Subject: driverless tractor with olive sprayer

Hello,

We are a small firm that builds special machines to order for olive growers and research stations. We need a driverless compact tractor with an air-blast sprayer, so that nobody sits in the spray. Expect three a year, at about €160,000 each to make. We must own the drawings, bought units aside, so a finished tractor can't be the base.

It sprays crowns 0.5 to 2.5 m high on both sides, only where there are leaves. It carries 200 litres of mix, plus clean water for rinsing and for hands. It works at 2.5 to 6 km/h with the PTO at 540 rpm, on slopes to 25%, in dust and 40 °C, and does 25 km/h on tracks. Limits: 2.0 m wide at any steering angle, 5.7 m long, 2.9 m high with the sprayer lifted, 2,400 kg without liquid, and 250 mm clear under the tractor's middle.

Growers will also use their own implements: ISO 730 category 1 (pins 22 and 19 mm, span 683, mast 460), up to 1,100 kg at 610 mm behind the lower pins; an ISO 500 type 1 PTO with 530 N·m, guarded to ISO 5674; and an ISO 11783 connector.

The groves have no mains. The guidance electronics must run five 10-hour days without mains and without loading the engine, then be made ready again by one person in a quarter of an hour. Anyone at either side or in front must be able to stop the machine by hand, and we by radio. Loss of power must stop it too.

We weld, saw, turn, mill and fold in house. Suppliers nearby do moulding, forging, laser cutting, casting, printing, gears, heat treatment, spinning, rubber and electronics.

Regards

The designer's answer:

## What the groves ask of the engine

With liquid the machine weighs about 2,300 kg. On a 25% slope, with 8% rolling resistance, it needs 2,300 × 9.81 × (0.24 + 0.08) = 7.2 kN. At 6 km/h that is 12 kW. The pump takes 4.7 kW (70 l/min at 40 bar) and the fan an estimated 12 kW, so spraying uphill needs about 29 kW, or about 34 with losses in gears and chain. The rated PTO load alone is 530 N·m × 56.5 rad/s = 30 kW. A bought 37 kW diesel covers the PTO load, but uphill spraying leaves only 3 kW for errors in the fan's estimate. It can't give full PTO load and full slope together; whether growers need both must be asked of the buyer, and a yes takes a larger engine.

## Four choices that set the layout

| Question | Alternatives | Choice |
|---|---|---|
| Ground speed free of PTO speed | A stepped gearbox ties the two together. A hydrostatic drive loses about a quarter of the travel power, 4 kW of heat at 40 °C | Chain variator with two ranges |
| Carrying the sprayer | Trailed: 4.0 m of tractor plus about 2.5 m of drawbar and sprayer passes 5.7 m | Mounted on the three-point hitch |
| Driven front axle | Differential level with the wheel centres, 350 mm up: its 256 mm housing leaves 222 mm | Axle raised 100 mm, with bevel drops at the wheels |
| 5.5 kWh for the electronics (110 W, 50 h) | Lead battery used to half its charge: about 280 kg. Lithium: about 60 kg, too much for one person to change | Fuel cell, two 13 kg hydride bottles, solar panel and a 34 kg buffer battery |

## From 2.2 to 30 km/h

The variator's ratio runs from 2.27 to 0.44. A bought reversing unit adds 5:1 or 2:1, the bevel pair 4:1 and the final drives 72/13. The slowest ratio is 2.27 × 5 × 4 × 5.54 = 252, which gives 2.2 km/h at 2,700 rpm, where the PTO turns at 540. The fastest is 19.5, for 30 km/h at 2,800 rpm.

The slope needs 7.2 kN × 0.55 m = 4.0 kN·m at the wheels. On soil, with friction near 0.6, the tyres slip at about 7 kN·m, and the engine can reach that. Spring-applied brakes sit ahead of the final drives: 2 × 700 N·m × 5.54 = 7.8 kN·m, where holding on the slope takes 3.0 kN·m.

Both axles use the same differential, bevel pair and pinion bearings. With three machines a year, that halves the set-ups and serves the price.

## An engine that is part of the frame

The rear housing, gear case, bell housing and engine bolt into one beam. Two 16 mm S355 rails carry the front axle, nose and front box. A full-length frame would duplicate that beam's mass. The equipment enclosure is welded from 40 mm square tube and stands on four rubber mounts.

## Front axle and steering

The axle rocks 8° each way, until its tubes meet the rails. A double-rod cylinder of 63/45 mm gives 1,527 mm² × 10 MPa = 15.3 kN. With about 800 kg on the axle and friction of 0.8 on a hard track, turning on the spot takes 0.5 kN·m at each wheel. Through effective levers of 96 and 133 mm at full lock, that is about 9 kN.

The inner wheel turns 50° and the outer 41°, where true rolling wants 37°. The outer tyre therefore scrubs in tight turns.

## A hitch that lifts at both ends of its travel

An 80 mm ram at 170 bar pushes 85 kN.

| Position | Pins above ground | Needed for 1,100 kg at 610 mm | Ram gives |
|---|---|---|---|
| Bottom | 216 mm | 10.8 kN × 0.21 m = 2.3 kN·m | 85 kN × 37 mm = 3.1 kN·m |
| Top | 823 mm | 10.8 kN × 0.70 m = 7.6 kN·m | 85 kN × 100 mm = 8.5 kN·m |

## Air, liquid and leaves

The PTO drives the pump, and the pump's through shaft drives the fan by a 1:4.5 gearbox at 2,430 rpm. Eight hoses feed four outlets a side, from about 0.5 to 1.9 m above ground at work. The top and bottom ones tilt 15° each way. An ultrasonic sensor on each mast looks for leaves, and every outlet has its own liquid valve.

An outlet on its rocker loads the tilt axis with about 1 N·m. The worm motor gives 12 N·m; the rest is for the hose's stiffness, which needs a test. The worm holds without a brake.

## Pieces and how they are made

| Family | Material | Process | What it asks of the shape |
|---|---|---|---|
| Housings, trumpets, swivel cases | Ductile iron | Sand cast, machined | Draft, rounded wall roots, flat joint faces |
| Main shafts | 42CrMo4 | Turned, splines hobbed | Reliefs beside the splines |
| Spur gears, variator sheaves | 16MnCr5 | Turned, cut, case-hardened | Grinding stock on the cones |
| Rails, brackets, hitch plates | S355 | Cut from plate | Flat pieces |
| Enclosure, gantry, sprayer frame | Mostly S235 tube | Sawn, welded | Mostly square ends, sleeves where M8 and M10 bolts clamp square tube |
| Panels, fan case, front box | S235 sheet | Laser cut, folded | One thickness per piece |
| Rims and wheel discs | S235 | Spun | Round profiles |
| Bonnet, cowl, roof shells, mudguards | ASA, 3 mm | Thermoformed | Open shells |
| Tanks | HDPE | Rotomoulded | Large radii, even walls |
| Outlets | PA12 | Powder printed | Pad and nozzle sockets in one piece |

The eight outlets are alike. At 24 a year, printing avoids a mould.

Bought units include the engine, planetary gearboxes, clutches, brakes, bevel sets, cylinders, valves, pump, PTO shaft with guard, sensors and computers.

## Cables and hoses

The 12 V side serves engine, lamps, valves and sprayer; a separate 24 V side serves guidance. Front cables pass through grommets in the axle brackets. The sprayer has one lead and plugs into the enclosure's rear wall. A 38 mm suction line with a spin-on filter feeds the hydraulic pump.

## Assembly and service

The rear axle and gearbox are built first, then the bell housing goes on the engine and both bolt to the gear case. The front axle is built aside and hung in its brackets. Nose, enclosure, covers, gantry, front box and wheels follow. The sprayer is built aside and hung on three hitch pins, which linch pins secure.

Three hatches open the gear case and rear housing. Bonnet and cowl are held by screws, so daily checks take longer than with a hinge.

## Check against the brief

| Target | Verdict |
|---|---|
| 200 litres | Missed: about 170. The tank's outside is 0.51 × 0.88 × 0.445 m = 200 litres, before walls, rounded edges and hand-wash pocket. The frame is rated for 200 kg. The tank must grow 100 mm taller, for about 0.4 m² × 0.1 m = 40 litres more, and the cabinet above it must move up |
| Rinse and hand water | Not shown for rinsing: about 17 litres, where ISO 16119 asks for a tenth of the tank, 20 litres, or ten times the residue. Unless the residue is under 1.7 litres, the rinse tank must grow. Missed for hands: the separate tank with a tap holds under 4 litres, where ISO 4254-6 asks for 15. A 15-litre one must replace it, at a place still to be found on the frame |
| Crowns 0.5 to 2.5 m | To be tested |
| Leaves only | Missed in part: the one sensor a side looks out about 2.0 m up, and can't see gaps lower down. Each mast needs four, one to an outlet, and the controller inputs for all eight |
| 2.5 to 6 and 25 km/h | Met: 2.2 to 30 |
| 25% slope | Not shown for spraying: about 34 of 37 kW, with the fan's share estimated and the engine weaker in heat. Both must be measured at 40 °C; if the power falls short, a larger engine or a smaller fan must go in |
| Width 2.0 m | Met: 1.74 m straight, about 1.81 m at full lock |
| Length 5.7 m | Met: about 5.1 m at the hitch's longest reach |
| Height 2.9 m | Met: about 2.6 m lifted, so the masts needn't fold |
| 2,400 kg | To be weighed: the estimate is 2,100 with the sprayer on and the front weights off, which leaves 300. Whether the tractor needs some of them to steer with the full sprayer lifted on the 25% slope has to be worked out |
| 250 mm clearance | Met: about 305 in the middle with the axle rocked |
| 1,100 kg lift | Hitch: met at both ends. Tractor: missed without front weights, since 1,100 kg × 1.5 m / 1.87 m takes about 880 kg off the front axle, which carries about 800. A weight carrier must go on the front rails, loaded so that the tractor still steers on the 25% slope; its mass, and what it asks of rails, steering and front gears, have to be worked out |
| PTO 530 N·m | Met: 106 N·m at the engine, which gives 126 |
| ISO interfaces and guard | Met for pins of 22 and 19 mm, span 683, mast 460 and the 34.85 mm PTO spline. Missed for the lower pins' travel: 216 to 823 mm, where ISO 730 asks for 200 to 820, so the lift rods need more length, and the lift arms more upward swing to keep the top height. The PTO shield's width has to be checked against ISO 500, and the implement connector's contacts against ISO 11783; guard to be tested |
| Five days of electronics | To be tested: bottles about 4 kWh, sun 2.5, battery 0.7 |
| Ready in a quarter hour | To be tested |
| Hand and radio stops, loss of power | Met in layout: three buttons and radio; fuel shuts and springs brake |
| Own drawings | Met, apart from catalogue units |
| Dust and 40 °C | To be tested |
| €160,000 | Not costed: parts and hours have to be priced before release; shared differentials, printed outlets, catalogue units and plain tube serve it |

Trade-offs remain. The front wheel ends hang to about 180 mm. There is no stop button at the rear, no front brake, and both differentials are open. If a wheel spins on each axle, the climb ends, so they need locks unless a trial on loose soil at 25% shows otherwise. A button in the stop chain must go at each rear corner of the tractor, within reach on either side of the sprayer. The front drive's clutch must close by spring and open by oil, with its valve in the stop chain, so that the rear brakes hold the front wheels too; whether the front gears bear braking on a hard track has to be checked.

None of these changes is in the model that follows yet. The front weights, rear buttons, clutch and lift rods hold up the tractor's release; the tanks and the sensors hold up the sprayer's.

design.py (build123d, millimetres) builds the pieces and their assembly, and ends with product, the parts list, where each made piece names the folder of its shop programs. Its other words: bodies: what moves as one, the first standing still; joins: how the copies of a body hold; joints: a tree, each at 0 in the pose drawn; flexible: thin and springy; stops: copies that meet at the end of a range; loops: pins that close a linkage; couples: gears, screws, belts and cables; rolls: how it runs on the floor; cables: drawn only; order: each copy with the way it comes from, and how far; show: about six seconds of the product at work; along: threaded on before the wire is fixed; in_place: wound, tied or threaded where it sits; carries: the load of its use; yearly: how many are made in a year; spec: the ratings, loads, sizes and flows of such a product; drives: what moves each axis; tools: tool points with their payload; tolerances: datums, sizes and fits that matter, by piece. Part 1 of 11:

FILE: design.py
"""Driverless compact tractor with an air-blast canopy sprayer. X forward, Y left, Z up; the origin lies under the rear axle."""

import math
from bisect import bisect
from functools import cache
from itertools import accumulate

from build123d import *


def ring(radius, count, start=0):
    return [(radius * math.cos(a), radius * math.sin(a)) for a in (math.radians(start + 360 * k / count) for k in range(count))]


def corners(x, y):
    return [(i * x / 2, j * y / 2) for i in (1, -1) for j in (1, -1)]


UP, DOWN, FRONT, REAR, TO_LEFT, TO_RIGHT = (0, 0, 1), (0, 0, -1), (1, 0, 0), (-1, 0, 0), (0, 1, 0), (0, -1, 0)
LEFT, RIGHT = SIDES = (1, -1)
ON_FLOOR = (Align.CENTER, Align.CENTER, Align.MIN)
HANGING = (Align.CENTER, Align.CENTER, Align.MAX)

# Standard parts
PITCH = {3: 0.5, 4: 0.7, 5: 0.8, 6: 1, 8: 1.25, 10: 1.5, 12: 1.75, 14: 2, 16: 2, 18: 1.5, 20: 1.5, 24: 1.5}  # fine from 18: hose studs and glands
SHAFT_NUTS, FINE = {30: (45, 7), 35: (52, 8), 40: (58, 9), 45: (65, 10), 50: (70, 11)}, 1.5  # DIN 981, self-locking: outside and width, and the pitch of all
CLEARANCE = {3: 3.4, 4: 4.5, 5: 5.5, 6: 6.6, 8: 9, 10: 11, 12: 13.5, 14: 15.5, 16: 17.5}
HEXAGON = {6: (10, 4), 8: (13, 5.3), 10: (16, 6.4), 12: (18, 7.5), 14: (21, 8.8), 16: (24, 10)}  # ISO 4017: across flats, head height
NUT_HEIGHT, LOCK_NUT_HEIGHT = {6: 5.2, 8: 6.8, 10: 8.4, 16: 14.8}, {6: 7, 8: 9.2, 10: 11.4}
RIVET_HOLE, RIVET_LENGTH = {5: 7, 6: 9}, 11  # blind rivet nuts give thin walls their threads
CRUSH_SLEEVE = {8: 13, 10: 16}  # outside of the sleeve that is welded in where such a bolt clamps a tube
CAP_HEAD = {3: 5.5, 4: 7, 5: 8.5, 6: 10, 8: 13, 10: 16}
BUTTON_HEAD = {5: (9.5, 2.75), 6: (10.5, 3.3), 8: (14, 4.4)}
BEARINGS = {6204: (20, 47, 14), 6206: (30, 62, 16), 6212: (60, 110, 22), "NUP206": (30, 62, 16), "NUP1010": (50, 80, 16),
            32008: (40, 68, 19), 32010: (50, 80, 20)}  # bore, outside, width
PUSH_FIT = 0.02  # H7 seats, over the bearing's size: a standing outer ring slides in by hand
SHIM = 1  # a pack of DIN 988 rings, picked at assembly
CIRCLIPS = {30: (28.6, 1.5, 37), 50: (47, 2, 61), 60: (57, 2, 72)}  # DIN 471: groove, thickness, outside
SPLINES = {30: (1.5, 18), 33: (1.5, 20), 40: (2, 18), 50: (2, 23), 60: (2, 28)}  # involute splines by their outside: module, teeth
SIGNAL_PLUG, POWER_PLUG = 14, 24  # M12 sockets; and those for currents to 100 A, and for looms of several cables
DRAFT = 1.2  # degrees, on sand castings
EDGE_BREAK, BRUSHED = 0.4, 0.2  # on cut edges that a hand meets: routed on the large flat panels, and brushed by hand on the other blanks and the rims

# Main axes
WHEELBASE = 1867
REAR_Z, FRONT_Z = 550, 350  # wheel centres, and so the tyres' radii
REAR_HUB_Y, FRONT_HUB_Y = 632, 622  # faces on which the discs lie
REAR_STUDS, FRONT_STUDS = ring(101.6, 8, 22.5), ring(76.2, 6)  # bolt circles 8 on 203.2 and 6 on 152.4
REAR_PILOT, FRONT_PILOT = 140, 110

# Driveline. Heights of the input, variator and pinion, front drive and PTO shafts
INPUT_Z, PINION_Z, DRIVE_Z, PTO_Z = 730, REAR_Z, 450, 630
TAIL_X, CASE_X, BELL_X, ENGINE_X, CASE_Z = -200, 380, 920, 1000, 600  # faces of the three housings, and their middle height
TAIL_LENGTH, CASE_LENGTH, BELL_LENGTH, CASE_WALL = CASE_X - TAIL_X, BELL_X - CASE_X, ENGINE_X - BELL_X, 24
TAIL_OUTSIDE, TAIL_INSIDE, TAIL_Y, TAIL_END, TAIL_CHEEK, TAIL_LAND = (514, 242), (436, 170), 105, 26, 70, 119
CASE_OUTSIDE, CASE_FLANGE, FLANGE = (522, 278), (578, 334), 20
TAIL_BOLTS, TAIL_DOWELS = [(v, s * 103) for v in (-180, -60, 60, 180) for s in SIDES], [(120, 103), (-120, -103)]  # up from CASE_Z, to the left
CASE_BOLTS, CASE_DOWELS = [(v, s * 153) for v in (-200, 130) for s in SIDES] + corners(550, 140), [(-120, 153), (190, -153)]
DOWEL_POSITION = 0.05  # diameter of the zone for each dowel's hole
# SAE J617 No. 4: the engine has the pilot bore of 361.95 and twelve holes on 381. The screws lie sunk behind the gear case
BELL_R, BELL_PILOT, BELL_SPIGOT, BELL_HOLES, BELL_SINK = 205, 361.95, 6, ring(190.5, 12, 15), 12
# Variator: the chain's middle, its section, and its inner radius on each pulley
CHAIN_X, CHAIN, CHAIN_RADII, CONE = 782, (28, 10), (28, 70), 11  # ratios from 2.27 to 0.44
SHEAVE_D, SHEAVE_THICK, SHEAVE_HUB, SLIDER_THICK, DRUM, SPRING_ROOM = 160, 30, (80, 56), 50, (128, 140, 84), 6
CYLINDER_SEAL = (40, 52, 7)
SHEAVE_GAPS = [CHAIN[0] / 2 - (r - 20) * math.tan(math.radians(CONE)) for r in CHAIN_RADII]  # from the chain's middle to the sheaves, at the shaft
CHAIN_AT, CLAMP_TRAVEL = CHAIN_X - CASE_X, 2 * (SHEAVE_GAPS[0] - SHEAVE_GAPS[1])
PISTONS_AT = (CHAIN_AT + SHEAVE_GAPS[0] + SLIDER_THICK + SPRING_ROOM, CHAIN_AT - SHEAVE_GAPS[1] - SLIDER_THICK - SPRING_ROOM - CLAMP_TRAVEL)
# Oil comes through a standing collar and a cross hole into each piston: 20 bar clamp the chain with 24 kN, for 142 N m
PISTON_LENGTH, PISTON_RING, PISTON_SEAL, COLLAR_AT, COLLAR_WIDTH, COLLAR_ARM = 56, 7, 49.5, 28, 22, 40
PISTON_PORT = COLLAR_AT + COLLAR_WIDTH / 2
PISTON = (0, [(DRUM[0] - 0.2, PISTON_RING - 2.7), (121.3, PISTON_RING + 2.7), (DRUM[0] - 0.2, 14), (72, COLLAR_AT - 0.2), (60, PISTON_LENGTH)], [(CYLINDER_SEAL[1], PISTON_SEAL), (35.1, PISTON_LENGTH)])
PISTON_CLIP = COLLAR_AT + COLLAR_WIDTH + 0.2
FEEDS = [(CASE_X + at + way * (PISTON_PORT - COLLAR_ARM), z) for at, way, z in zip(PISTONS_AT, (1, -1), (INPUT_Z, PINION_Z))]  # x and z in the gear case's right side
# Planetary units: diameter, where the case starts and ends above its feet, and the feet
UNIT_D, UNIT_SPAN, UNIT_FEET, REVERSER_RATIO, PTO_RATIO = 136, (66, 226), corners(100, 100), -2, 5  # the reverser has a low range of 5:1 too, for 2.2 km/h at full PTO speed
# Shafts, from the gear case's rear face: start, rows (diameter, up to), circlips (size, at)
# Each fixed sheave is pressed against a collar, and a nut holds each piston on a shoulder. The chain pulls with 7 kN, which bends the input shaft to 96 MPa at most
SHEAVE_COLLARS = (CHAIN_AT - SHEAVE_GAPS[0] - SHEAVE_HUB[1], CHAIN_AT + SHEAVE_GAPS[1] + SHEAVE_HUB[1])
INPUT_SHAFT = (-101, [(30, -58, "spline"), (23, -44), (30, 16), (38, 30), (50, 300), (72, SHEAVE_COLLARS[0]), (41, 351), (50, 440, "spline"), (40, PISTONS_AT[0] + PISTON_SEAL),
                      (35, 540), (30, 604), (23, 618), (30, 660, "spline")])
VARIATOR_SHAFT = (212, [(33, 244, "spline"), (26, 259), (35, PISTONS_AT[1] - PISTON_SEAL), (40, 356), (50, 445, "spline"), (41, SHEAVE_COLLARS[1]), (72, 496), (38, 540), (30, 556)])
PISTON_THREADS = [(35, 540, PISTONS_AT[0] + PISTON_LENGTH - 3), (35, 259, PISTONS_AT[1] - PISTON_LENGTH + 3)]  # for the nuts: diameter, from, to
FRONT_DRIVE_SHAFT = (0, [(20, 26), (30, 62, "spline"), (23, 76), (32, 540), (30, 574), (23, 588), (30, 632, "spline")], [(30, 30.4)])
PTO_LAYSHAFT = (-570, [(30, -554), (38, -548), (50, -514, "spline"), (41, -498), (56, -468), (40, -250), (31, -232), (40, -190, "spline")], [(50, -544.1)])
DROP_GEAR_AT, PTO_GEAR_AT, DROP_TEETH, GEAR_MODULE, BACKLASH = 32, -542, 25, 4, 0.25
DROP_GEARS = {size: (0, [(GEAR_MODULE * (DROP_TEETH + 2), 30), (size + 8, 44)], [(bore, 44)]) for size, bore in ((30, 23), (50, 41))}  # by their splines: front drive, and PTO
# The front drive's clutch, on a spot face of the bell housing
CLUTCH_X, CLUTCH_D, CLUTCH_LENGTH, CLUTCH_BOLTS = BELL_X + CASE_WALL - 1, 124, 116, ring(50, 4, 45)
# PTO, rearward from the tail's face. ISO 500 type 1: 34.85 with six splines, and a locking groove of 29.4 at 38 from the end, which is flat-bottomed
PTO_BOLTS, PTO_SEAT, PTO_SPLINE = ring(65.5, 4, 45), -3, (8.6, 12.5, 70)  # tooth width, floor and length
PTO_END, PTO_GROOVE, PTO_NUT, PTO_BEARINGS = (34.85, 160), (29.4, 38, 12), -68, (-24, 50)
PTO_END_ROWS = [(PTO_END[0], -PTO_GROOVE[1] - PTO_GROOVE[2] / 2), (PTO_GROOVE[0], PTO_GROOVE[2] / 2 - PTO_GROOVE[1]), (PTO_END[0], 0)]
PTO_STUB = (-79, [(40, -69), (37.5, -66), (50, -40, "spline"), (41, -23), (50, 70), (58, 82), *((d, PTO_END[1] + z) for d, z in PTO_END_ROWS)])
PTO_THREAD = (40, PTO_STUB[0], PTO_NUT - 0.4)
PTO_CARRIER = (-24, [(112, PTO_SEAT), (150, 11), (96, 80)], [(80, -4), (70, 50), (80, 80)])
# Differentials, front and rear alike; own Z runs toward the crown wheel's side
DIFF_X, BEVEL_MODULE, BEVEL_TEETH, BEVEL_FACE, BEVEL_SHIFT = 170, 4.5, (10, 40), 26, 0.4
SPIDER_TEETH, CROWN_BACK, CROWN_BOLTS, DIFF_BEARING = (10, 16), 40, ring(72, 8, 22.5), 61
DIFF_CASE = (-81, [(50, -DIFF_BEARING), (58, -56), (112, CROWN_BACK), (164, 48)], [(31, -45), (44.2, -28.2), (88, 48)])
DIFF_LID = (28.2, [(87.92, 48), (164, 58), (58, DIFF_BEARING), (50, 81)], [(44.2, 45), (31, 81)])
DIFF_PIN = (-55, [(16.08, 55)])  # tight in the case
DIFF_CARRIER, CARRIER_BOLTS = (DIFF_BEARING, [(99.92, TAIL_Y), (140, 117)], [(80 + PUSH_FIT, 81 + SHIM), (70, 86), (54, 101), (62, 117)]), ring(61, 4, 45)
# Pinion shaft and its carriers, from the bevels' apex
PINION_SHAFT = (93, [(48, 95 - SHIM), (40, 209), (35, 228), (23, 242), (30, 335, "spline")], [(30, 272)])
PINION_BORE, PINION_BEARINGS, PINION_NUT = [(68, 114), (60, 180), (68, 199), (72, 226)], (95, 180), 199
PINION_CARRIER, PINION_BOLTS = (95, [(83.92, 198), (122, CASE_X - DIFF_X), (83.92, 226)], PINION_BORE), ring(52, 4)
# Final drives and rear axle, outward from the centre line
FINAL_TEETH, FINAL_SHIFT, FINAL_FACE = (13, 72), 0.3, (125, 183)  # case-hardened; the flanks bear 1320 MPa when the rear tyres alone slip
FINAL_PINION = (13, [(30, 44, "spline"), (23, 58), (30, 117), (38, FINAL_FACE[0] - 1), (GEAR_MODULE * (FINAL_TEETH[0] + 2 + 2 * FINAL_SHIFT), FINAL_FACE[1] + 1), (38, 189), (30, 222), (23, 236), (30, 268, "spline")])
BULL_GEAR = (TAIL_Y, [(58.6, 107), (90, FINAL_FACE[0]), (GEAR_MODULE * (FINAL_TEETH[1] + 2 - 2 * FINAL_SHIFT), FINAL_FACE[1]), (90, 194)], [(51, 194)])
AXLE_SHAFT = (89, [(50, 124), (60, 176, "spline"), (50, 194), (70, 560), (60, 582), (50, 600), (60, 640, "spline")])
REAR_HUB = (582, [(74, 585), (80, 608), (240, REAR_HUB_Y), (REAR_PILOT, 642)], [(51, 642)])
TRUMPET_LENGTH, TRUMPET_FLANGE, TRUMPET_CUP, TRUMPET_DEPTH, HORN_R = 492, (196, 118), (168, 90), 84, (88, 72)
TRUMPET_BOLTS = [(x + r * math.cos(math.radians(a)), s * r * math.sin(math.radians(a))) for x, r, angles in ((0, 182, (80, 126, 157)), (DIFF_X, 104, (25, 70))) for a in angles for s in SIDES]
TRUMPET_DOWELS = [(-41, 177), (-41, -177)]
BRAKE_Y, BRAKE_BOLTS, BRAKE_LENGTH = TAIL_Y + TRUMPET_DEPTH + CASE_WALL, ring(50, 4, 45), 62
CASE_LEAD, TAIL_LEAD = (550, PINION_Z), (290, -40)  # cable glands: x and z in the gear case's side, x and y in the rear housing's top
# One sump serves gear case, rear housing and both final drives. 56 l/min leave it through the filter at 0.8 m/s, and come back into the rear housing's top
SUCTION, SUCTION_BORE, SUCTION_BOLTS, RETURNS, OIL_FILLER = (760, 420), 38, [(-62, 0), (62, 0)], [(340, s * 55) for s in SIDES], (340, 0)
FILTER_TAIL = (72, 36, 60)
SUMP_WAYS, SUMP_WAY_D = [(408, s * 56) for s in SIDES], 44  # z and y in the wall between the two housings
CUP_WAYS, CUP_WAY_D = (-138, 138), 28  # oil below and air above the axle, into each trumpet's cup
HATCH_D, HATCH_BORE, HATCH_THICK, HATCH_GASKET, HATCH_BOLTS, CASE_HATCHES, TAIL_HATCH = 150, 104, 5, 2, ring(64, 4, 45), [(500, 650), (CHAIN_X, 640)], 230  # x and z beside the planetary units and the chain, and x under the crown wheel
CASE_DRAIN, DRAIN_PAD, DRAIN_SEAT = 875, (18, 7), (3, 15)  # x; radius and height of its cast pad; height and reach of the seat that is milled on it
OIL_PLUGS = (-195, -105, 195)  # drain, level and filler in the rear housing's end, from its middle
HITCH_BOLTS = [(-150, 785), (-40, 785), (70, 785), (180, 785), (-164, 404)]

# Three-point hitch, category 1: pins 22 and 19, lower span 683, mast 460. It lifts 1270 kg at 610 behind the pins. Pivots as (x, z)
LINK_PIVOT, HITCH_PIN, ROCKSHAFT, TOP_PIVOT, RAM_PIVOT = (-250, 430), (-850, 650), (-230, 1010), (-400, 850), (205, 915)
HITCH_SPAN, MAST_HEIGHT, SPRAYER_LEAN = 683, 460, 6
LIFT_ARM, LIFT_ARM_ANGLE, CRANK, ROD_AT, LIFT_RANGE = 250, 15, 110, 340, [-63, 24]
BALLS, BALL_END = {"pin": (22.4, 44, 35), "pivot": (28.4, 56, 45), "top": (19.3, 38, 44)}, 60  # ISO 730 balls: bore, sphere and width; and the reach of a weld-on end
LINK_LENGTH, LINK_SECTION, LINK_Y = math.dist(LINK_PIVOT, HITCH_PIN), (16, 80), (HITCH_SPAN + BALLS["pin"][2]) / 2  # pivot, lift rod and pin lie in one plane, so the link isn't twisted
HITCH_PLATE, EYE, RAM_EYE, ARM_THICK, CRANK_THICK, STAY_THICK, STAY_BOLTS = 20, 30, 40, 25, 20, 12, (505, 545)
HITCH_PLATE_OUTLINE = [(245, 752), (245, 945), (100, 1020), (-150, 1020), (-195, 1072), (-282, 1072), (-305, 950), (-438, 885), (-438, 815), (-300, 755), (-300, 378), (-135, 378), (-20, 752)]
CAB_MOUNTS, MOUNT_Z = [(55, 115), (1010, 196)], 1020  # x and y of the enclosure's rubber mounts
HITCH_BAR = (-LINK_Y - 23, [(28, 23 - LINK_Y), (49.9, -TAIL_Y), (56, TAIL_Y), (49.9, LINK_Y - 23), (28, LINK_Y + 23)])
RAM_PIN = (-125, [(39.9, -TAIL_Y), (60, TAIL_Y), (39.9, 125)], [(60, -RAM_EYE / 2 - 2.6), (60, RAM_EYE / 2 + 0.5)])  # 85 kN from the ram
ROCK_SHAFT = (-LINK_Y - 19, [(60, 19 - LINK_Y, "spline"), (50, 37 - LINK_Y), (60, LINK_Y - 37), (50, LINK_Y - 19), (60, LINK_Y + 19, "spline")],
              [(60, z) for z in (-LINK_Y - 14.6, 12.5 - LINK_Y, -131.2, 129.1, LINK_Y - 14.6, LINK_Y + 12.5)])
PTO_SHIELD_X, PTO_SHIELD_Z, PTO_SHIELD_BOLTS = (-450, -255), (582, 742), [(-275, 600), (-275, 715)]
VALVE_PORTS = {"hitch": 3, "steering": 4, "transmission": 7}
VALVE_SIZE, VALVE_SCREWS, HITCH_VALVE_AT = (130, 70, 60), [(-45, 0), (45, 0)], (60, 880)

# Engine, its places measured from the product's origin
FRAME_Y, FRAME_THICK = 188, 16
ENGINE_BOLTS = [(1065, 640), (1105, 690), (1520, 660), (1590, 660)]  # x, z
COVER_SCREWS = [(1180, 1040, 113), (1330, 1030, 113), (1690, 805, 103)]  # x, z and spacer of the screws in cowl and bonnet
FAN_Z, BELT_X, PULLEYS_D, ENGINE_FAN_D, ALTERNATOR = 980, 1668, (130, 110, 60), 330, (190, 890)
PUMP_AT, PUMP_BOLTS, PUMP_PORTS = (1590, -205, 775), [(-42, 0), (42, 0)], (135, 97, 60)
PUMP_INLET = (-48, -70, PUMP_PORTS[0])  # the tail of its suction elbow, in its own place
FILTER_AT, SILENCER_AT, SILENCER_BOLTS = (1242, -215, 920), (1430, 165, 1050), (-60, 60)

# Front frame
AXLE_ROCK, AXLE_TUBE = 8, (80, 8)
ROCK_STOP_Z = DRIVE_Z + (FRAME_Y + FRAME_THICK) * math.tan(math.radians(AXLE_ROCK)) + AXLE_TUBE[0] / 2 / math.cos(math.radians(AXLE_ROCK))
RAIL_TOP, RAIL_NOSE, OUTRIGGER_BOLTS_X, OUTRIGGER_Z = 780, 832, (2140, 2400), 812
RAIL_OUTLINE = [(1035, 612), (WHEELBASE - 55, 612), (WHEELBASE - 32, ROCK_STOP_Z), (WHEELBASE + 32, ROCK_STOP_Z), (WHEELBASE + 55, 625), (2115, 640), (2430, 705), (2430, RAIL_NOSE), (2076, RAIL_NOSE),
                (2076, RAIL_TOP), (1716, RAIL_TOP), (1716, 820), (1680, 820), (1680, 790), (1650, 712), (1098, 712), (1085, MOUNT_Z), (985, MOUNT_Z), (985, 950), (1035, 900)]
BRACKET_X, BRACKET_THICK = (WHEELBASE - 159.5, WHEELBASE + 218.5), 25
FOOT_SIZE, FOOT_Z, FOOT_BOLTS = (150, 110, 16), 710, corners(90, 70)  # welded to each bracket, and bolted to the rail
FEET_X = [x + way * (FOOT_SIZE[0] - BRACKET_THICK) / 2 for x, way in zip(BRACKET_X, (1, -1))]
FOOT_HOLES = [(x + u + way * 12, FOOT_Z + v) for x, way in zip(FEET_X, (1, -1)) for u, v in FOOT_BOLTS]
BRACKET_HOLES, BRACKET_WAY = [(120, 0), (260, 60), (260, -60)], (258, 140)  # for the fixture, and for cables
TRAY_BOLTS_X, STEERING_VALVE_AT = (1745, 1925), (1260, 655)
# Front axle
CENTRE_FACE, CENTRE_LENGTH, CENTRE_OUTSIDE, CENTRE_INSIDE = 100, 225, (256, 221.6), (200, 172)
CENTRE_BOLTS, AXLE_BOLTS, NOSE_BOLTS = [(v, y) for v in (-114, 114) for y in (-70, 0, 70)], ring(69, 6), ring(61, 4, 45)
AXLE_PLUGS = (-86, 86)  # oil drain, and the filler with its breather
NOSE_CARRIER = (95, [(83.92, CENTRE_LENGTH - CENTRE_FACE), (142, 137), (100, 143), (84, 226)], PINION_BORE)
COVER_THICK, TRUNNION = 20, (-16, [(49.8, 0), (100, 82), (84, 114)])
PROPELLER_SHAFT = (0, [(30, 44, "spline"), (23, 58), (32, 458), (23, 472), (30, 516, "spline")])
PROPELLER_X, SLEEVE, SLEEVE_SCREWS = 1014, (-44, [(46, 44)], [(23, 44)]), (-22, 22)
KINGPIN, KINGPIN_Y = 10, 450  # its inclination, and where it crosses the wheel's axis
KINGPIN_RISE = (DRIVE_Z - FRONT_Z) / math.cos(math.radians(KINGPIN))
HEAD_Y, HEAD_FACE, HEAD_R, HEAD_SPAN = KINGPIN_Y - (DRIVE_Z - FRONT_Z) * math.tan(math.radians(KINGPIN)), 79, (50, 65), (-44, 16, 75)  # the head widens round its gear
HEAD_BOLTS, HEAD_SCREWS, HEAD_BORE, HEAD_NUT, HEAD_BACK = corners(76, 80), ring(58.5, 3, 30), 104, 14, 90
# The front wheels lead the rear ones by 2%. At 1100 N m on a wheel the upper pair bears 410 MPa at the root and 1470 on the flanks
UPPER_TEETH, UPPER_MODULE, UPPER_FACE, LOWER_TEETH, LOWER_MODULE = (14, 19), 5, 21, (22, 56), 4
INNER_FLANGE = (DIFF_BEARING, [(99.92, TAIL_Y), (166, 123), (63.8, 131)], [(80 + PUSH_FIT, 81 + SHIM), (50, 131)])
OUTER_FLANGE = (63, [(79.92, HEAD_FACE), (132, 95), (63.8, 103)], [(68, 82 + SHIM), (50, 103)])
AXLE_TUBE_LENGTH = HEAD_Y - OUTER_FLANGE[1][1][1] - INNER_FLANGE[1][1][1]
HALF_SHAFT = (13, [(30, 44, "spline"), (23, 58), (30, 82), (32, HEAD_Y - 98), (23, HEAD_Y - 84), (30, HEAD_Y - 42, "spline")])
KINGPIN_TUBE = (-88, [(50, 55), (58, KINGPIN_RISE + HEAD_SPAN[0]), (50.08, KINGPIN_RISE + HEAD_NUT - 2), (42.5, KINGPIN_RISE + HEAD_NUT + 1), (45, KINGPIN_RISE + HEAD_NUT + 10)],
                [(37, -65), (33, KINGPIN_RISE + HEAD_NUT + 10)])
KINGPIN_SHAFT = (-132, [(30, -99, "spline"), (23, -85), (30, KINGPIN_RISE + 21), (23, KINGPIN_RISE + 35), (30, KINGPIN_RISE + 75, "spline")], [(30, -128.6), (30, KINGPIN_RISE + 71)])
KINGPIN_THREADS = [(50, KINGPIN_TUBE[0], -74), (45, KINGPIN_RISE + HEAD_NUT + 10, KINGPIN_RISE + HEAD_NUT + 0.4)]
KINGPIN_COVER = (52, [(HEAD_BORE - 0.08, HEAD_SPAN[2]), (2 * HEAD_R[1], 85)], [(68, 71 + SHIM), (50, 77), (0, 85)])
SWIVEL_FACE, SWIVEL_R, SWIVEL_BEARINGS, SWIVEL_BOLTS = 94, 146, (35, -76), ring(137, 8, 22.5)
HUB_COVER = (88, [(251.9, SWIVEL_FACE), (2 * SWIVEL_R, 106), (170, 116), (104, 153)], [(226, 98), (80, 118 + SHIM), (70, 124), (80, 153)])
FRONT_HUB, HUB_NUT = (55, [(30, 63), (27.5, 66), (40, 81, "spline"), (30, 99), (50, 144), (58, 156), (190, FRONT_HUB_Y - KINGPIN_Y), (FRONT_PILOT, 181)]), 64
HUB_THREAD = (30, FRONT_HUB[0], HUB_NUT - 0.4)
# Steering: the arm's seat above the wheel's axis, and its ball ahead, outward and above the seat. At full lock the wheels turn 50 and 41 degrees
ARM_SEAT, ARM_PLATE, ARM_BOLTS, ARM_BALL = 158, 20, [(-42, 72), (42, 72)], (100, 58, 42)
CYLINDER_AT, CYLINDER_BOLTS, INNER_BALL_Y, STEER_STROKE, BALL_D = (WHEELBASE + 163, 540), corners(92, 200), 234, 95, 26
STEER_BORE, STEER_ROD, BARREL_HALF = 63, 45, STEER_STROKE + 22

# Under the bonnet's nose
TRAY, TRAY_OUTLINE = 4, [(1750, 172), (1726, 184), (1726, 280), (1880, 272), (1965, 250), (2034, 200)]
TRAY_Z, TRAY_WAYS = RAIL_TOP + TRAY, [(1885, s * 140) for s in SIDES]
RADIATOR_X, RADIATOR_SIZE, RADIATOR_FEET = 1790, (60, 370, 385), [(30, -150), (30, 150)]
CLEANER_Z, CLEANER_BOLTS_Y, STARTER_BATTERY = 1062, (-150, 150), (1930, 0, 130, 200, 190, 2)
GRILLE_X, GRILLE_OUTLINE, GRILLE_SCREWS = 2036, [(199, TRAY_Z - 10), (199, 900), (190, 1030), (164, 1080), (110, 1116)], [(2016, -70), (2016, 70)]
SCREEN_AT, SCREEN_YAW, SCREEN_LEAN, SCREEN_SCREWS = (1780, 287), 10, 6.5, [(25, -22), (115, -22)]
SCREEN_OUTLINE = [(0, -10), (168, -10), (168, 40), (92, 366), (-138, 366), (-138, 330), (0, 40)]
HEADLAMP_SEAM = 966  # between the two lenses
HEADLAMP_ROWS, HEADLAMP_Y, HEADLAMP_SCREW = [(TRAY_Z, 1952, 2021), (850, 1940, 2021), (920, 1924, 2021), (990, 1908, 2019), (1055, 1893, 2014), (1118, 1878, 1985)], 168, (1968, 224)
DECK_Z = 1100
# Fuel tank of 50 litres, hung under the deck in two straps
FUEL_TANK, FUEL_WALL, FUEL_STRAPS, STRAP = ((400, 880), (150, 310), (360, DECK_Z)), 5, (470, 810), (40, 3)
FILLER_AT, FILLER_RISE, FILLER_LENGTH, FUEL_OUTLET = (745, 990), 14, 195, (260, 402)  # x and z; the neck's slope and length; y and z
FUEL_HANGER = (FUEL_TANK[1][1] - FUEL_TANK[1][0], DECK_Z - FUEL_TANK[2][0] - 10, 22)
TANK_SCREWS = [(x, y) for x in FUEL_STRAPS for y in (FUEL_TANK[1][0] - 22, FUEL_TANK[1][1] + 22)]

# Enclosure: outer faces of its frame of square tube
TUBE, TUBE_WALL, PANEL = 40, 3, 2
CAB_REAR, CAB_FRONT, CAB_Y = 35, 1030, 560
SKIRT_Z, ROOF_Z, DECK = 700, 1540, 3
REAR_BEAM_X, FRONT_BEAM_X, POST_Y, REAR_POST_Y = CAB_REAR + TUBE / 2, CAB_FRONT - TUBE / 2, CAB_Y - TUBE / 2, 440
CAB_MID_X, CAB_SPAN = (CAB_REAR + CAB_FRONT) / 2, CAB_FRONT - CAB_REAR - 2 * TUBE
BEAM_Z, TOP_Z = DECK_Z - TUBE / 2, ROOF_Z - TUBE / 2
FRONT_POST_Z, REAR_POST_Z = (SKIRT_Z + ROOF_Z - TUBE) / 2, (DECK_Z + ROOF_Z - TUBE) / 2
BULKHEAD_X, BULKHEAD_Y, CORNER_Y, COWL_GAP = 1098, 300, 505, 13  # the front wall bows forward to the cowl; the gap lets it move on its mounts, 8 in a stop at 0.5 g
SIDE_SCREWS_X, SIDE_SCREWS_Z = (150, 530, 910), (760, 1180)
FRONT_SCREWS_Z, REAR_SCREWS_Z = (800, 1140), (1160, 1440)
ROOF_SCREWS_Y = (-330, 330)
WINDOW_Z, WINDOW_SIZE = 1150, (150, 440)
MOUNT_HEIGHT = DECK_Z - TUBE - MOUNT_Z
# Mudguards: a band about the axle, whose front swings inward
GUARD_Y, GUARD_Z, GUARD_YAW, GUARD_LEAN, GUARD_ARC = 509, 540, 8, 20, 55
GUARD_R, GUARD_WIDTH, SHELL = 728, 212, 3
GUARD_LINE = [(GUARD_R - 1.5, -25), (GUARD_R - 1.5, 60), (GUARD_R - 26, 196), (GUARD_R - 110, 222)]
GUARD_SCREWS, ARCH_WALL = (-42, -14, 14, 42), 10
# Roof: two blue shells on a black plate. Rows: x, y0, y1, z0, z1, fullness, widest line
ROOF_SHELL_Y, ROOF_SPAN = 497, (-225, 1130)
ROOF_ROWS = [(-222, -98, 98, -72, 72, 2.6, 0), (-20, -103, 103, -86, 86, 2.8, 0), (300, -105, 105, -100, 100, 3, 0), (780, -105, 105, -100, 100, 3, 0),
             (900, -103, 103, -93, 93, 2.8, 0), (1122, -95, 95, -76, 76, 2.5, 0)]
ROOF_ENDS = dict(start=(80, "dome"), end=(125, "dome"), side=1, draft=3)
ROOF_SHELL_SCREWS, ROOF_SPACER, WASHER = (380, 700), 94, 3
VISOR_Y = 385
VISOR_LINE = [(730, ROOF_Z + DECK + 1), (800, ROOF_Z + DECK + 1), (1050, 1612), (1140, 1585), (1140, 1462)]
VISOR_SCREWS, VISOR_STUDS = [(760, -300), (760, 300)], [(-127, 1557), (-62, 1557)]  # on its top, and y and z in its face
# Solar panel, on two folded feet
SOLAR_SIZE, SOLAR_PITCH = (1365, 780, 38), 2.4
SOLAR_CENTRE, SOLAR_FEET = (348, 0, 1660), (-330, 290)
SOLAR_SCREWS_Y, FOOT_FLANGE = (-300, 300), 40
# Cowl and bonnet. Rows: x, half width, top, and the height of the flare over the engine opening
BONNET_ROWS = [(1200, 292, 1340, 1230), (1320, 292, 1329, 1180), (1440, 291, 1315, 1130), (1560, 289, 1298, 1065), (1680, 286, 1276, 930),
               (1790, 281, 1249, 720), (1890, 268, 1217, 600), (1980, 240, 1178, 600), (2065, 178, 1112, 600)]
BONNET_X, BONNET_Z = (1250, 2040), 782
BONNET_OPENING = [(1230, 990), (1347, 947), (1473, 896), (1546, 838), (1606, 765)]
BONNET_VENT = [(1668, 1135), (1775, 862), (1928, 866), (1862, 1122)]
BONNET_LAMP = [(1888, 1108), (1952, 838), (2022, 830), (2012, 1030), (1975, 1108)]
COWL_ROWS = [(1085, 1456, 1), (1125, 1455, 1), (1160, 1447, 0.95), (1190, 1424, 0.75), (1215, 1378, 0.35), (1240, 1342, 0.05), (1270, 1334, 0)]  # x, top, share of the hump
COWL_X, COWL_Z, COWL_LEAD = (BULKHEAD_X + PANEL + COWL_GAP, 1247), 985, (1150, 0)
STEP_X, STEP_WIDTH, STEP_DROP, STEP_LAP, STEP_SCREWS = 850, 250, 220, 22, (-90, 90)
REAR_LAMP_Y, REAR_LAMP_Z, TAIL_LAMP_Z = 500, 1435, 1350
WORK_LAMP_Z, LAMP_ARM = 1485, 130
SOCKET_SCREWS, PLUG_REACH = (-28, 28), 110  # the implement connector in the rear wall
LAMP_WAY, FRONT_WAY, REAR_WAY, SPRAYER_WAY, ROOF_WAY = -300, 1290, (390, 1400), (-300, 1200), (480, 200)  # holes for cables in the walls and the roof
# Equipment on the deck: x, y, then length, width, height and sockets
EQUIPMENT = {"computer": (300, -330, 330, 120, 100, 7), "vehicle": (720, -80, 290, 160, 55, 9), "receiver": (300, -130, 200, 140, 55, 3), "safety": (300, 70, 200, 110, 90, 6),
             "charger": (700, -335, 220, 130, 70, 6), "battery": (240, 290, 330, 175, 215, 2), "fuses": (680, 130, 170, 90, 50, 5)}
BOARD_AT, BOARD_SIZE, BOARD_HOLES, BOARD_LIFT = (670, 290), (120, 80), corners(110, 70), 10
DECK_WAYS = [(530, -90), (530, 70), (930, -90)]

# Sensor gantry of 50 mm square tube
BAR, BAR_WALL = 50, 3
GANTRY_X, GANTRY_Y, ARM_Z = 1220, 560, 1368
LOW_BAR_Z, BAR_GAP, BAR_LENGTH = 1741, 12, 1430
BAR_Z = LOW_BAR_Z + BAR + BAR_GAP
BAR_TOP, GANTRY_FOOT = BAR_Z + BAR / 2, 8
GANTRY_BOLTS_Z, BAR_BOLTS_Y, BAR_WAYS = (1318, 1418), (-470, 470), (-600, -60, 240, 600)
ARM_START = CAB_FRONT + PANEL + GANTRY_FOOT
ARM_LENGTH, POST_LENGTH = GANTRY_X - BAR / 2 - ARM_START, LOW_BAR_Z - ARM_Z
ANTENNA_Y, WHIP_Y, CAMERA_Y, ROUTER_Y = 650, 552, 0, 305
SADDLES_Y, SADDLE = (-WHIP_Y, CAMERA_Y, ROUTER_Y, WHIP_Y), 3
CAMERA_PIVOT, CAMERA_DIP, CAMERA_SEAM = 165, 18, 50
CAMERA_ROWS = [(-45, -56, 56, 18, 116, 4, 62), (150, -58, 58, 16, 118, 4, 62), (335, -56, 56, 18, 116, 4, 62)]
BEACON_Y, BEACON_Z, BEACON_ARM = 670, 1505, 25
SIGNAL_X, SIGNAL_Z, STOP_BOX = (1130, 1180), 1290, (70, 70, 50)  # the stop buttons look outward from the arms, with the side lamps below them

# Front box, outrigger and scanner
BOX_X, BOX_Y, BOX_Z = (2080, 2610), 380, (RAIL_NOSE, 1348)
BOX_MID, BOX_LENGTH = sum(BOX_X) / 2, BOX_X[1] - BOX_X[0]
LID_LEDGE, LID_KNOBS, HANDLE_Y, HANDLE_SPAN = 30, corners(400, 2 * BOX_Y - 36), 260, 120
VENT_SLOTS, DRAIN_SLOT = [(23 * (i - 3.5), 900 + 46 * j) for i in range(8) for j in range(4)], (-345, 862)
HIGH_VENTS, LEAK_SENSOR = [(46 * (i - 4.5), BOX_Z[1] - 20 - 18 * j) for i in range(10) for j in range(2)], (2480, 1270)  # in the left wall under the lid, where hydrogen gathers
OUTRIGGER_X, OUTRIGGER_Y = (2100, 2932), FRAME_Y - TUBE / 2
OUTRIGGER_MID, CROSS_X = sum(OUTRIGGER_X) / 2, (2780, OUTRIGGER_X[1] - TUBE / 2)
BOX_BOLTS_X = (2116, 2586)
POST_FOOT, POST_BOLTS, STOP_PLUG = (100, 5), (-35, 35), (20, 965, 1020)  # length and thickness; the plug in the stop's lead, its size and its ends
STOP_POST = (2780, FRAME_Y + POST_FOOT[1] + 12.5, 25, 265)  # x, y, tube, height
POST_TOP, STOP_LEAD = BOX_Z[0] - TUBE + STOP_POST[3], (STOP_POST[0] - 52, STOP_POST[1])
SCANNER_AT, SCANNER_DIP = (2995, 0, 650), 6  # underside of the lower disc
SHIELD_D, SHIELD_THICK, SHIELD_GAP = 380, 3, 40
SHIELD_SPACERS, SCANNER_SCREWS, HANGER_SCREWS = [(-150, -50), (-150, 50)], corners(76, 70)[::3], [(-70, -30), (-70, 30)]
HANGER_Y, HANGER_BOLTS_Z = 50, 760
# In the box: x, y, then length, width, height and sockets
FUEL_CELL, CONVERTER = (2440, 0, 250, 290, 220, 6), (2220, -250, 180, 110, 60, 3)
BOTTLES, BOTTLE_D, BOTTLE_HEIGHT, RACK_Z = [(2200, 85), (2200, 225)], 110, 380, 200
RACK_SCREWS, BOX_WAY = [(2200, -15), (2200, 325)], (2240, -90)

# Wheels: radius over the rim's flange, rim width, its inner edge from the centre line, lug height, lugs a side; diameter and taper of the bead seats, ETRTO 22.5 x 9.75 and 15 x 6
REAR_WHEEL, FRONT_WHEEL = (298.5, 290, 555, 40, 18, 571.5, 15), (207.5, 200, 550, 30, 15, 380.2, 5)
RIM_WALL, BEAD_SEAT, WELL_AT, WELL_DROP = 4, (26, 58), 72, 44
REAR_DISC, FRONT_DISC = 8, 6
DISC_DISH, LUG_THICK = 56, 25
LUG_ANGLES = (10, 100, 190, 280)
LUG_BOLTS = [(226, -24), (226, 24)]
REAR_DISC_LINE = [(REAR_PILOT / 2 + 0.3, 4), (128, 4), (200, 4 + DISC_DISH), (246, 4 + DISC_DISH)]
FRONT_DISC_FLAT = 151  # four flats leave gaps between the disc and the rim
FRONT_DISC_LINE = [(FRONT_PILOT / 2 + 0.3, 3), (98, 3), (116, 20), (FRONT_WHEEL[0] - WELL_DROP - 5, 20), (FRONT_WHEEL[0] - WELL_DROP - 5, 48)]
DISC_FLAT = 208

# Sprayer, from the middle of its hitch pins. Frame of 40 mm square tube
SPRAYER_Y, UPRIGHT_X, WHEEL_BEAM_X, SHORT_POST_X, TALL_POST_X = 270, -60, -360, -610, -725
BEARER_Z, BELT_Z, BELT_Y, MAST_Y, LEG_Y, THIN = 380, 535, 440, 605, 410, 30
RAIL_SPAN, POST_SPAN, LEG_SPAN = (TALL_POST_X + TUBE / 2, 30), (-60, 1290), (-296, -60)
BOSS_LENGTH, BOSS_PILOT = HITCH_SPAN / 2 - SPRAYER_Y - TUBE / 2, (20, 23)  # a hitch pin or a wheel's axle stands in the pilot, which takes its bending off the thread
BOSS = (0, [(50, BOSS_LENGTH)], [(0, BOSS_LENGTH - BOSS_PILOT[1]), (BOSS_PILOT[0] + 0.04, BOSS_LENGTH)])
MAST_GAP, MAST_LUG, PIN_FLAG, LINCH_HOLE, LINCH_AT = 45, 12, 28, 12, {22: 42, 19: 76}  # ISO 730: from each pin's shoulder to its linch pin
SUPPORT_Z, SUPPORT_TYRE, SUPPORT_RIM, SUPPORT_WIDTH = -271, 415, 240, 110
MAST_D, MAST_WALL, MAST_SPAN, SONAR_Z, MAST_CLIP_Z, MAST_LEAD = 25, 3, (-20, 1735), 1575, 1380, -92
# Tanks: the clean-water tank fills a pocket in the main one
MAIN_TANK, TANK_WALL, TANK_RADIUS = ((SHORT_POST_X + TUBE / 2, UPRIGHT_X - TUBE / 2), (-BELT_Y, BELT_Y), (BEARER_Z + TUBE / 2, 845)), 6, 110
WASH_POCKET, TANK_LID, TANK_OUTLET, TANK_RETURN = ((-405, -225), (-520, -325), (610, 920)), (-320, 170), (-200, 0), (-200, -200)
TAP_Z, WASH_FILLER = 665, 35  # the filler stands on the shoulder, so many degrees from upright
RINSE_TANK, RINSE_Y = [(-95, 24), (-95, 356), (-545, 356), (-455, 24)], (SPRAYER_Y + TUBE / 2, 440)
SIDE_RAIL_Z, SIDE_RAIL_SPAN = BELT_Z - TUBE / 2 - THIN / 2, (SHORT_POST_X - 20, UPRIGHT_X + 20)
REGULATOR_Y, REGULATOR_BOLTS, REGULATOR_LEVERS = -348, (-45, 45), (75, 110)
# Pump and fan on one axis
PUMP_Z, PUMP_X, PUMP_FEET, PUMP_PLATE = 60, (-255, -465), corners(130, 110), 6
CARDAN_FRONT, CARDAN_REAR, YOKE_REACH, CARDAN_TUBE = (-430, 0, PTO_Z), (-105, 0, PUMP_Z), (70, 136), 380  # the crosses lie 495 to 633 apart over the hitch's range
YOKE_BORE, YOKE_SLOT, YOKE_BOLT = (29.6, 34.93), 8.74, (20, 30, YOKE_REACH[0] + PTO_GROOVE[1] - 0.9)  # ISO 500 type 1 hub; the bolt lies across it in the shaft's locking groove
# Guard to ISO 5674: each half runs on its yoke, and its cone reaches 55 or more into the shield of the tractor or the pump
CARDAN_HUB, GUARD_CONE, GUARD_TUBES, GUARD_WALL = [(62, 84), (56, 94), (62, 104)], (88, -40, 30), {True: 41, False: 46}, 3
PUMP_SHIELD, PUMP_SHIELD_BOLTS = (216, 165), ring(46, 4, 45)
SELECTOR_Y, SELECTOR_BOLTS, SELECTOR_PORTS = 360, (-52, 52), (PUMP_Z + 72 + TUBE / 2, 225, 290)  # on the wheel beam's left end; heights of its tails to pump, main tank and rinse tank
FAN_X, FAN_DEPTH, FAN_R, FAN_TOP, FAN_SHEET, FAN_RATIO = TALL_POST_X - TUBE / 2, 200, 300, 560, 3, 4.5
FAN_BOLTS_Z, ROTOR_D, ROTOR_AT, BLADE, INLET_SCREWS = (80, 480), 400, 24, (130, 158, 3), ring(218, 4, 45)
FAN_EYE = 320  # inside of the ring that ties the blades' free edges at 2430 rpm
FAN_SHAFT = (-90, [(30, -46, "spline"), (23, -32), (30, ROTOR_AT + 10)])
SPIGOTS, HOSE_D = [(x, y) for x in (52, 150) for y in (-210, -70, 70, 210)], 90
# Outlets on two upright rails; the top and bottom ones tilt
OUTLET_RAIL, OUTLET_RAIL_SPAN, OUTLET_ARMS_Z = (TALL_POST_X, 500), (-130, 1300), (-30, 410, 860, 1250)
OUTLET_Y, FIXED_OUTLETS_Z, TILTING_OUTLETS, ROCKER, OUTLET_BOLTS = 560, (520, 965), {"top": (1335, 25), "bottom": (-85, 0)}, 95, (-58, 58)
OUTLET_ROWS = [(-130, -42, 42, -42, 42, 2), (-70, -42, 42, -42, 42, 2), (10, -44, 44, -39, 39, 2.2), (75, -56, 56, -32, 32, 2.6), (130, -90, 90, -25, 25, 3)]
OUTLET_PAD, OUTLET_PLATE, NOZZLE_AT, VALVE_Y = 50, 6, (78, 80), 385
# Control cabinet
CABINET_X, CABINET_Z, CABINET_BOLTS_Z, CABINET_LOCKS = (-775, -535), (920, 1490), (980, 1200), [(s * 222, z) for s in SIDES for z in (1050, 1360)]
CABINET_WAYS, CABINET_GLANDS = [(-600, y) for y in range(-180, 181, 90)], [(-552, y) for y in range(-198, 199, 36)]
CABINET_UNITS = {"Sprayer controller": (0, 1320, 300, 160, 70, 6), "Stepper driver": (0, 1080, 240, 120, 60, 5)}

# Ways of the cables and hoses. The ties that hold them every 300, and the clips and unions at their ends, are left off
BLACK, RED, ORANGE, GREY, CLEAR = "black rubber", "#b02018 plastic", "#e07018 plastic", "#6e7078 plastic", "#c8c0a0 plastic"
HARNESS_Z = 1250
TO_ENGINE = [(950, -228, 1005), (1040, -232, 950), (1130, -232, 895), (1172, -228, 790)]
TO_NOSE = [*TO_ENGINE, (1215, -176, 735), (1290, -168, 700), (1480, -168, 700), (1625, -166, 702), (1690, -BRACKET_WAY[1], 708), (1790, -BRACKET_WAY[1], 708)]
TO_BOX = [*TO_NOSE, (2060, -BRACKET_WAY[1], 708), (2120, -BRACKET_WAY[1], 708)]
TO_GANTRY = [(1000, 0, 1285), (1100, 0, 1290), (1143, 0, 1340), (COWL_LEAD[0], 0, 1425), (COWL_LEAD[0] + 3, 0, 1480), (1200, 0, 1620), (GANTRY_X, 0, 1690), (GANTRY_X, 0, 1745), (GANTRY_X, 0, 1790)]
TO_BATTERY = [(1885, 140, 812), (1885, 140, 765), (1800, BRACKET_WAY[1], 710), (1690, BRACKET_WAY[1], 708), (1640, 164, 703)]

# Drives
WHEEL_TORQUE, WHEEL_SPEED = 7000, 860  # the tyres slip at this torque, where the high range's lowest ratio, 101:1, would give 12000; the highest, 19.5:1, gives 30 km/h
FINAL_RATIO, BEVEL_RATIO = FINAL_TEETH[1] / FINAL_TEETH[0], BEVEL_TEETH[1] / BEVEL_TEETH[0]
NAMES = {LEFT: "left", RIGHT: "right"}


def fore(x, y, z):
    """A place whose own Z points forward and whose own X points up."""
    return Plane((x, y, z), UP, FRONT).location


def aft(x, y, z):
    return Plane((x, y, z), UP, REAR).location


def side(s, x, y, z):
    """A place y out on the side s, whose own Z points outward and whose own X points forward."""
    return Plane((x, s * y, z), FRONT, (0, s, 0)).location


def under(x, y, z):
    return Plane((x, y, z), FRONT, DOWN).location


def turned(place, way):
    """A direction of that place's own, in the product."""
    return tuple((place * Pos(way)).position - place.position)


def point(place, x=0, y=0, z=0):
    return tuple((place * Pos(x, y, z)).position)


def outline(points, radius=0, plane=Plane.XY):
    """A polygon with rounded corners."""
    with BuildSketch(plane) as s:
        Polygon(*points, align=None)
        if radius:
            fillet(s.vertices(), radius)
    face = s.sketch.face()
    return face if face.normal_at().dot(plane.z_dir) > 0 else -face


def stepped(start, outside, inside=(), edge=0.5):
    """The half section of a turned piece. outside and inside are rows (diameter, up to z); outer corners get the lead-in edge."""
    def stairs(rows):
        return [(d / 2, z) for (d, to), since in zip(rows, [start, *(z for _, z in rows)]) for z in (since, to)]
    loop, points = stairs(outside) + stairs(inside or [(0, outside[-1][1])])[::-1], []
    for a, b, c in zip(loop[-1:] + loop, loop, loop[1:] + loop[:1]):
        back, on = Vector(a) - Vector(b), Vector(c) - Vector(b)
        broken = b[0] > 0 and on.cross(back).Z > 0 and min(back.length, on.length) > 3 * edge > 0
        points += [Vector(b) + way.normalized() * edge for way in (back, on)] if broken else [Vector(b)]
    return outline(points, plane=Plane.XZ)


def band(points, thickness, radius, plane=Plane.XY):
    """The section of a bent sheet along its middle line; radius is the inner one."""
    with BuildLine() as line:
        FilletPolyline(*points, radius=radius + thickness / 2)
    middle = Wire(line.edges())
    flanks = [[], []]
    for edge in middle.order_edges():
        for flank, way in zip(flanks, (0.5, -0.5)):
            spots = [edge @ u + (edge % u).cross(Vector(UP)) * way * thickness for u in (0, 0.5, 1)]
            flank.append(Edge.make_line(spots[0], spots[2]) if edge.geom_type == GeomType.LINE else Edge.make_three_point_arc(*spots))
    ends = [Edge.make_line(flanks[0][k] @ u, flanks[1][k] @ u) for k, u in ((0, 0), (-1, 1))]
    face = Face(Wire(flanks[0] + flanks[1] + ends))
    return plane * (face if face.normal_at().Z > 0 else -face)


def bores(d, places, depth=None):
    """Holes to subtract: from each place along its own -Z, or 60 each way if no depth is given."""
    plug = Solid.make_cylinder(d / 2, depth or 120, Plane.XY.offset(-(depth or 60)))
    return [(p if isinstance(p, Location) else Pos(p)) * plug for p in places]


def square_tube(size, wall, length):
    with BuildPart() as p:
        with BuildSketch():
            RectangleRounded(size, size, wall + 1)
            RectangleRounded(size - 2 * wall, size - 2 * wall, 1, mode=Mode.SUBTRACT)
        extrude(amount=length / 2, both=True)
    return p.part


def wall_holes(d, size, spots, face=(1, 0), both=False):
    """Holes at the places z along a square tube, in the wall that looks toward face, or in both."""
    return bores(d, [Plane((face[0] * size / 2, face[1] * size / 2, z), z_dir=(*face, 0)).location for z in spots], size if both else size / 2)


def round_tube(d, wall, length):
    with BuildPart() as p:
        revolve(stepped(0, [(d, length)], [(d - 2 * wall, length)], 0), Axis.Z)
    return p.part
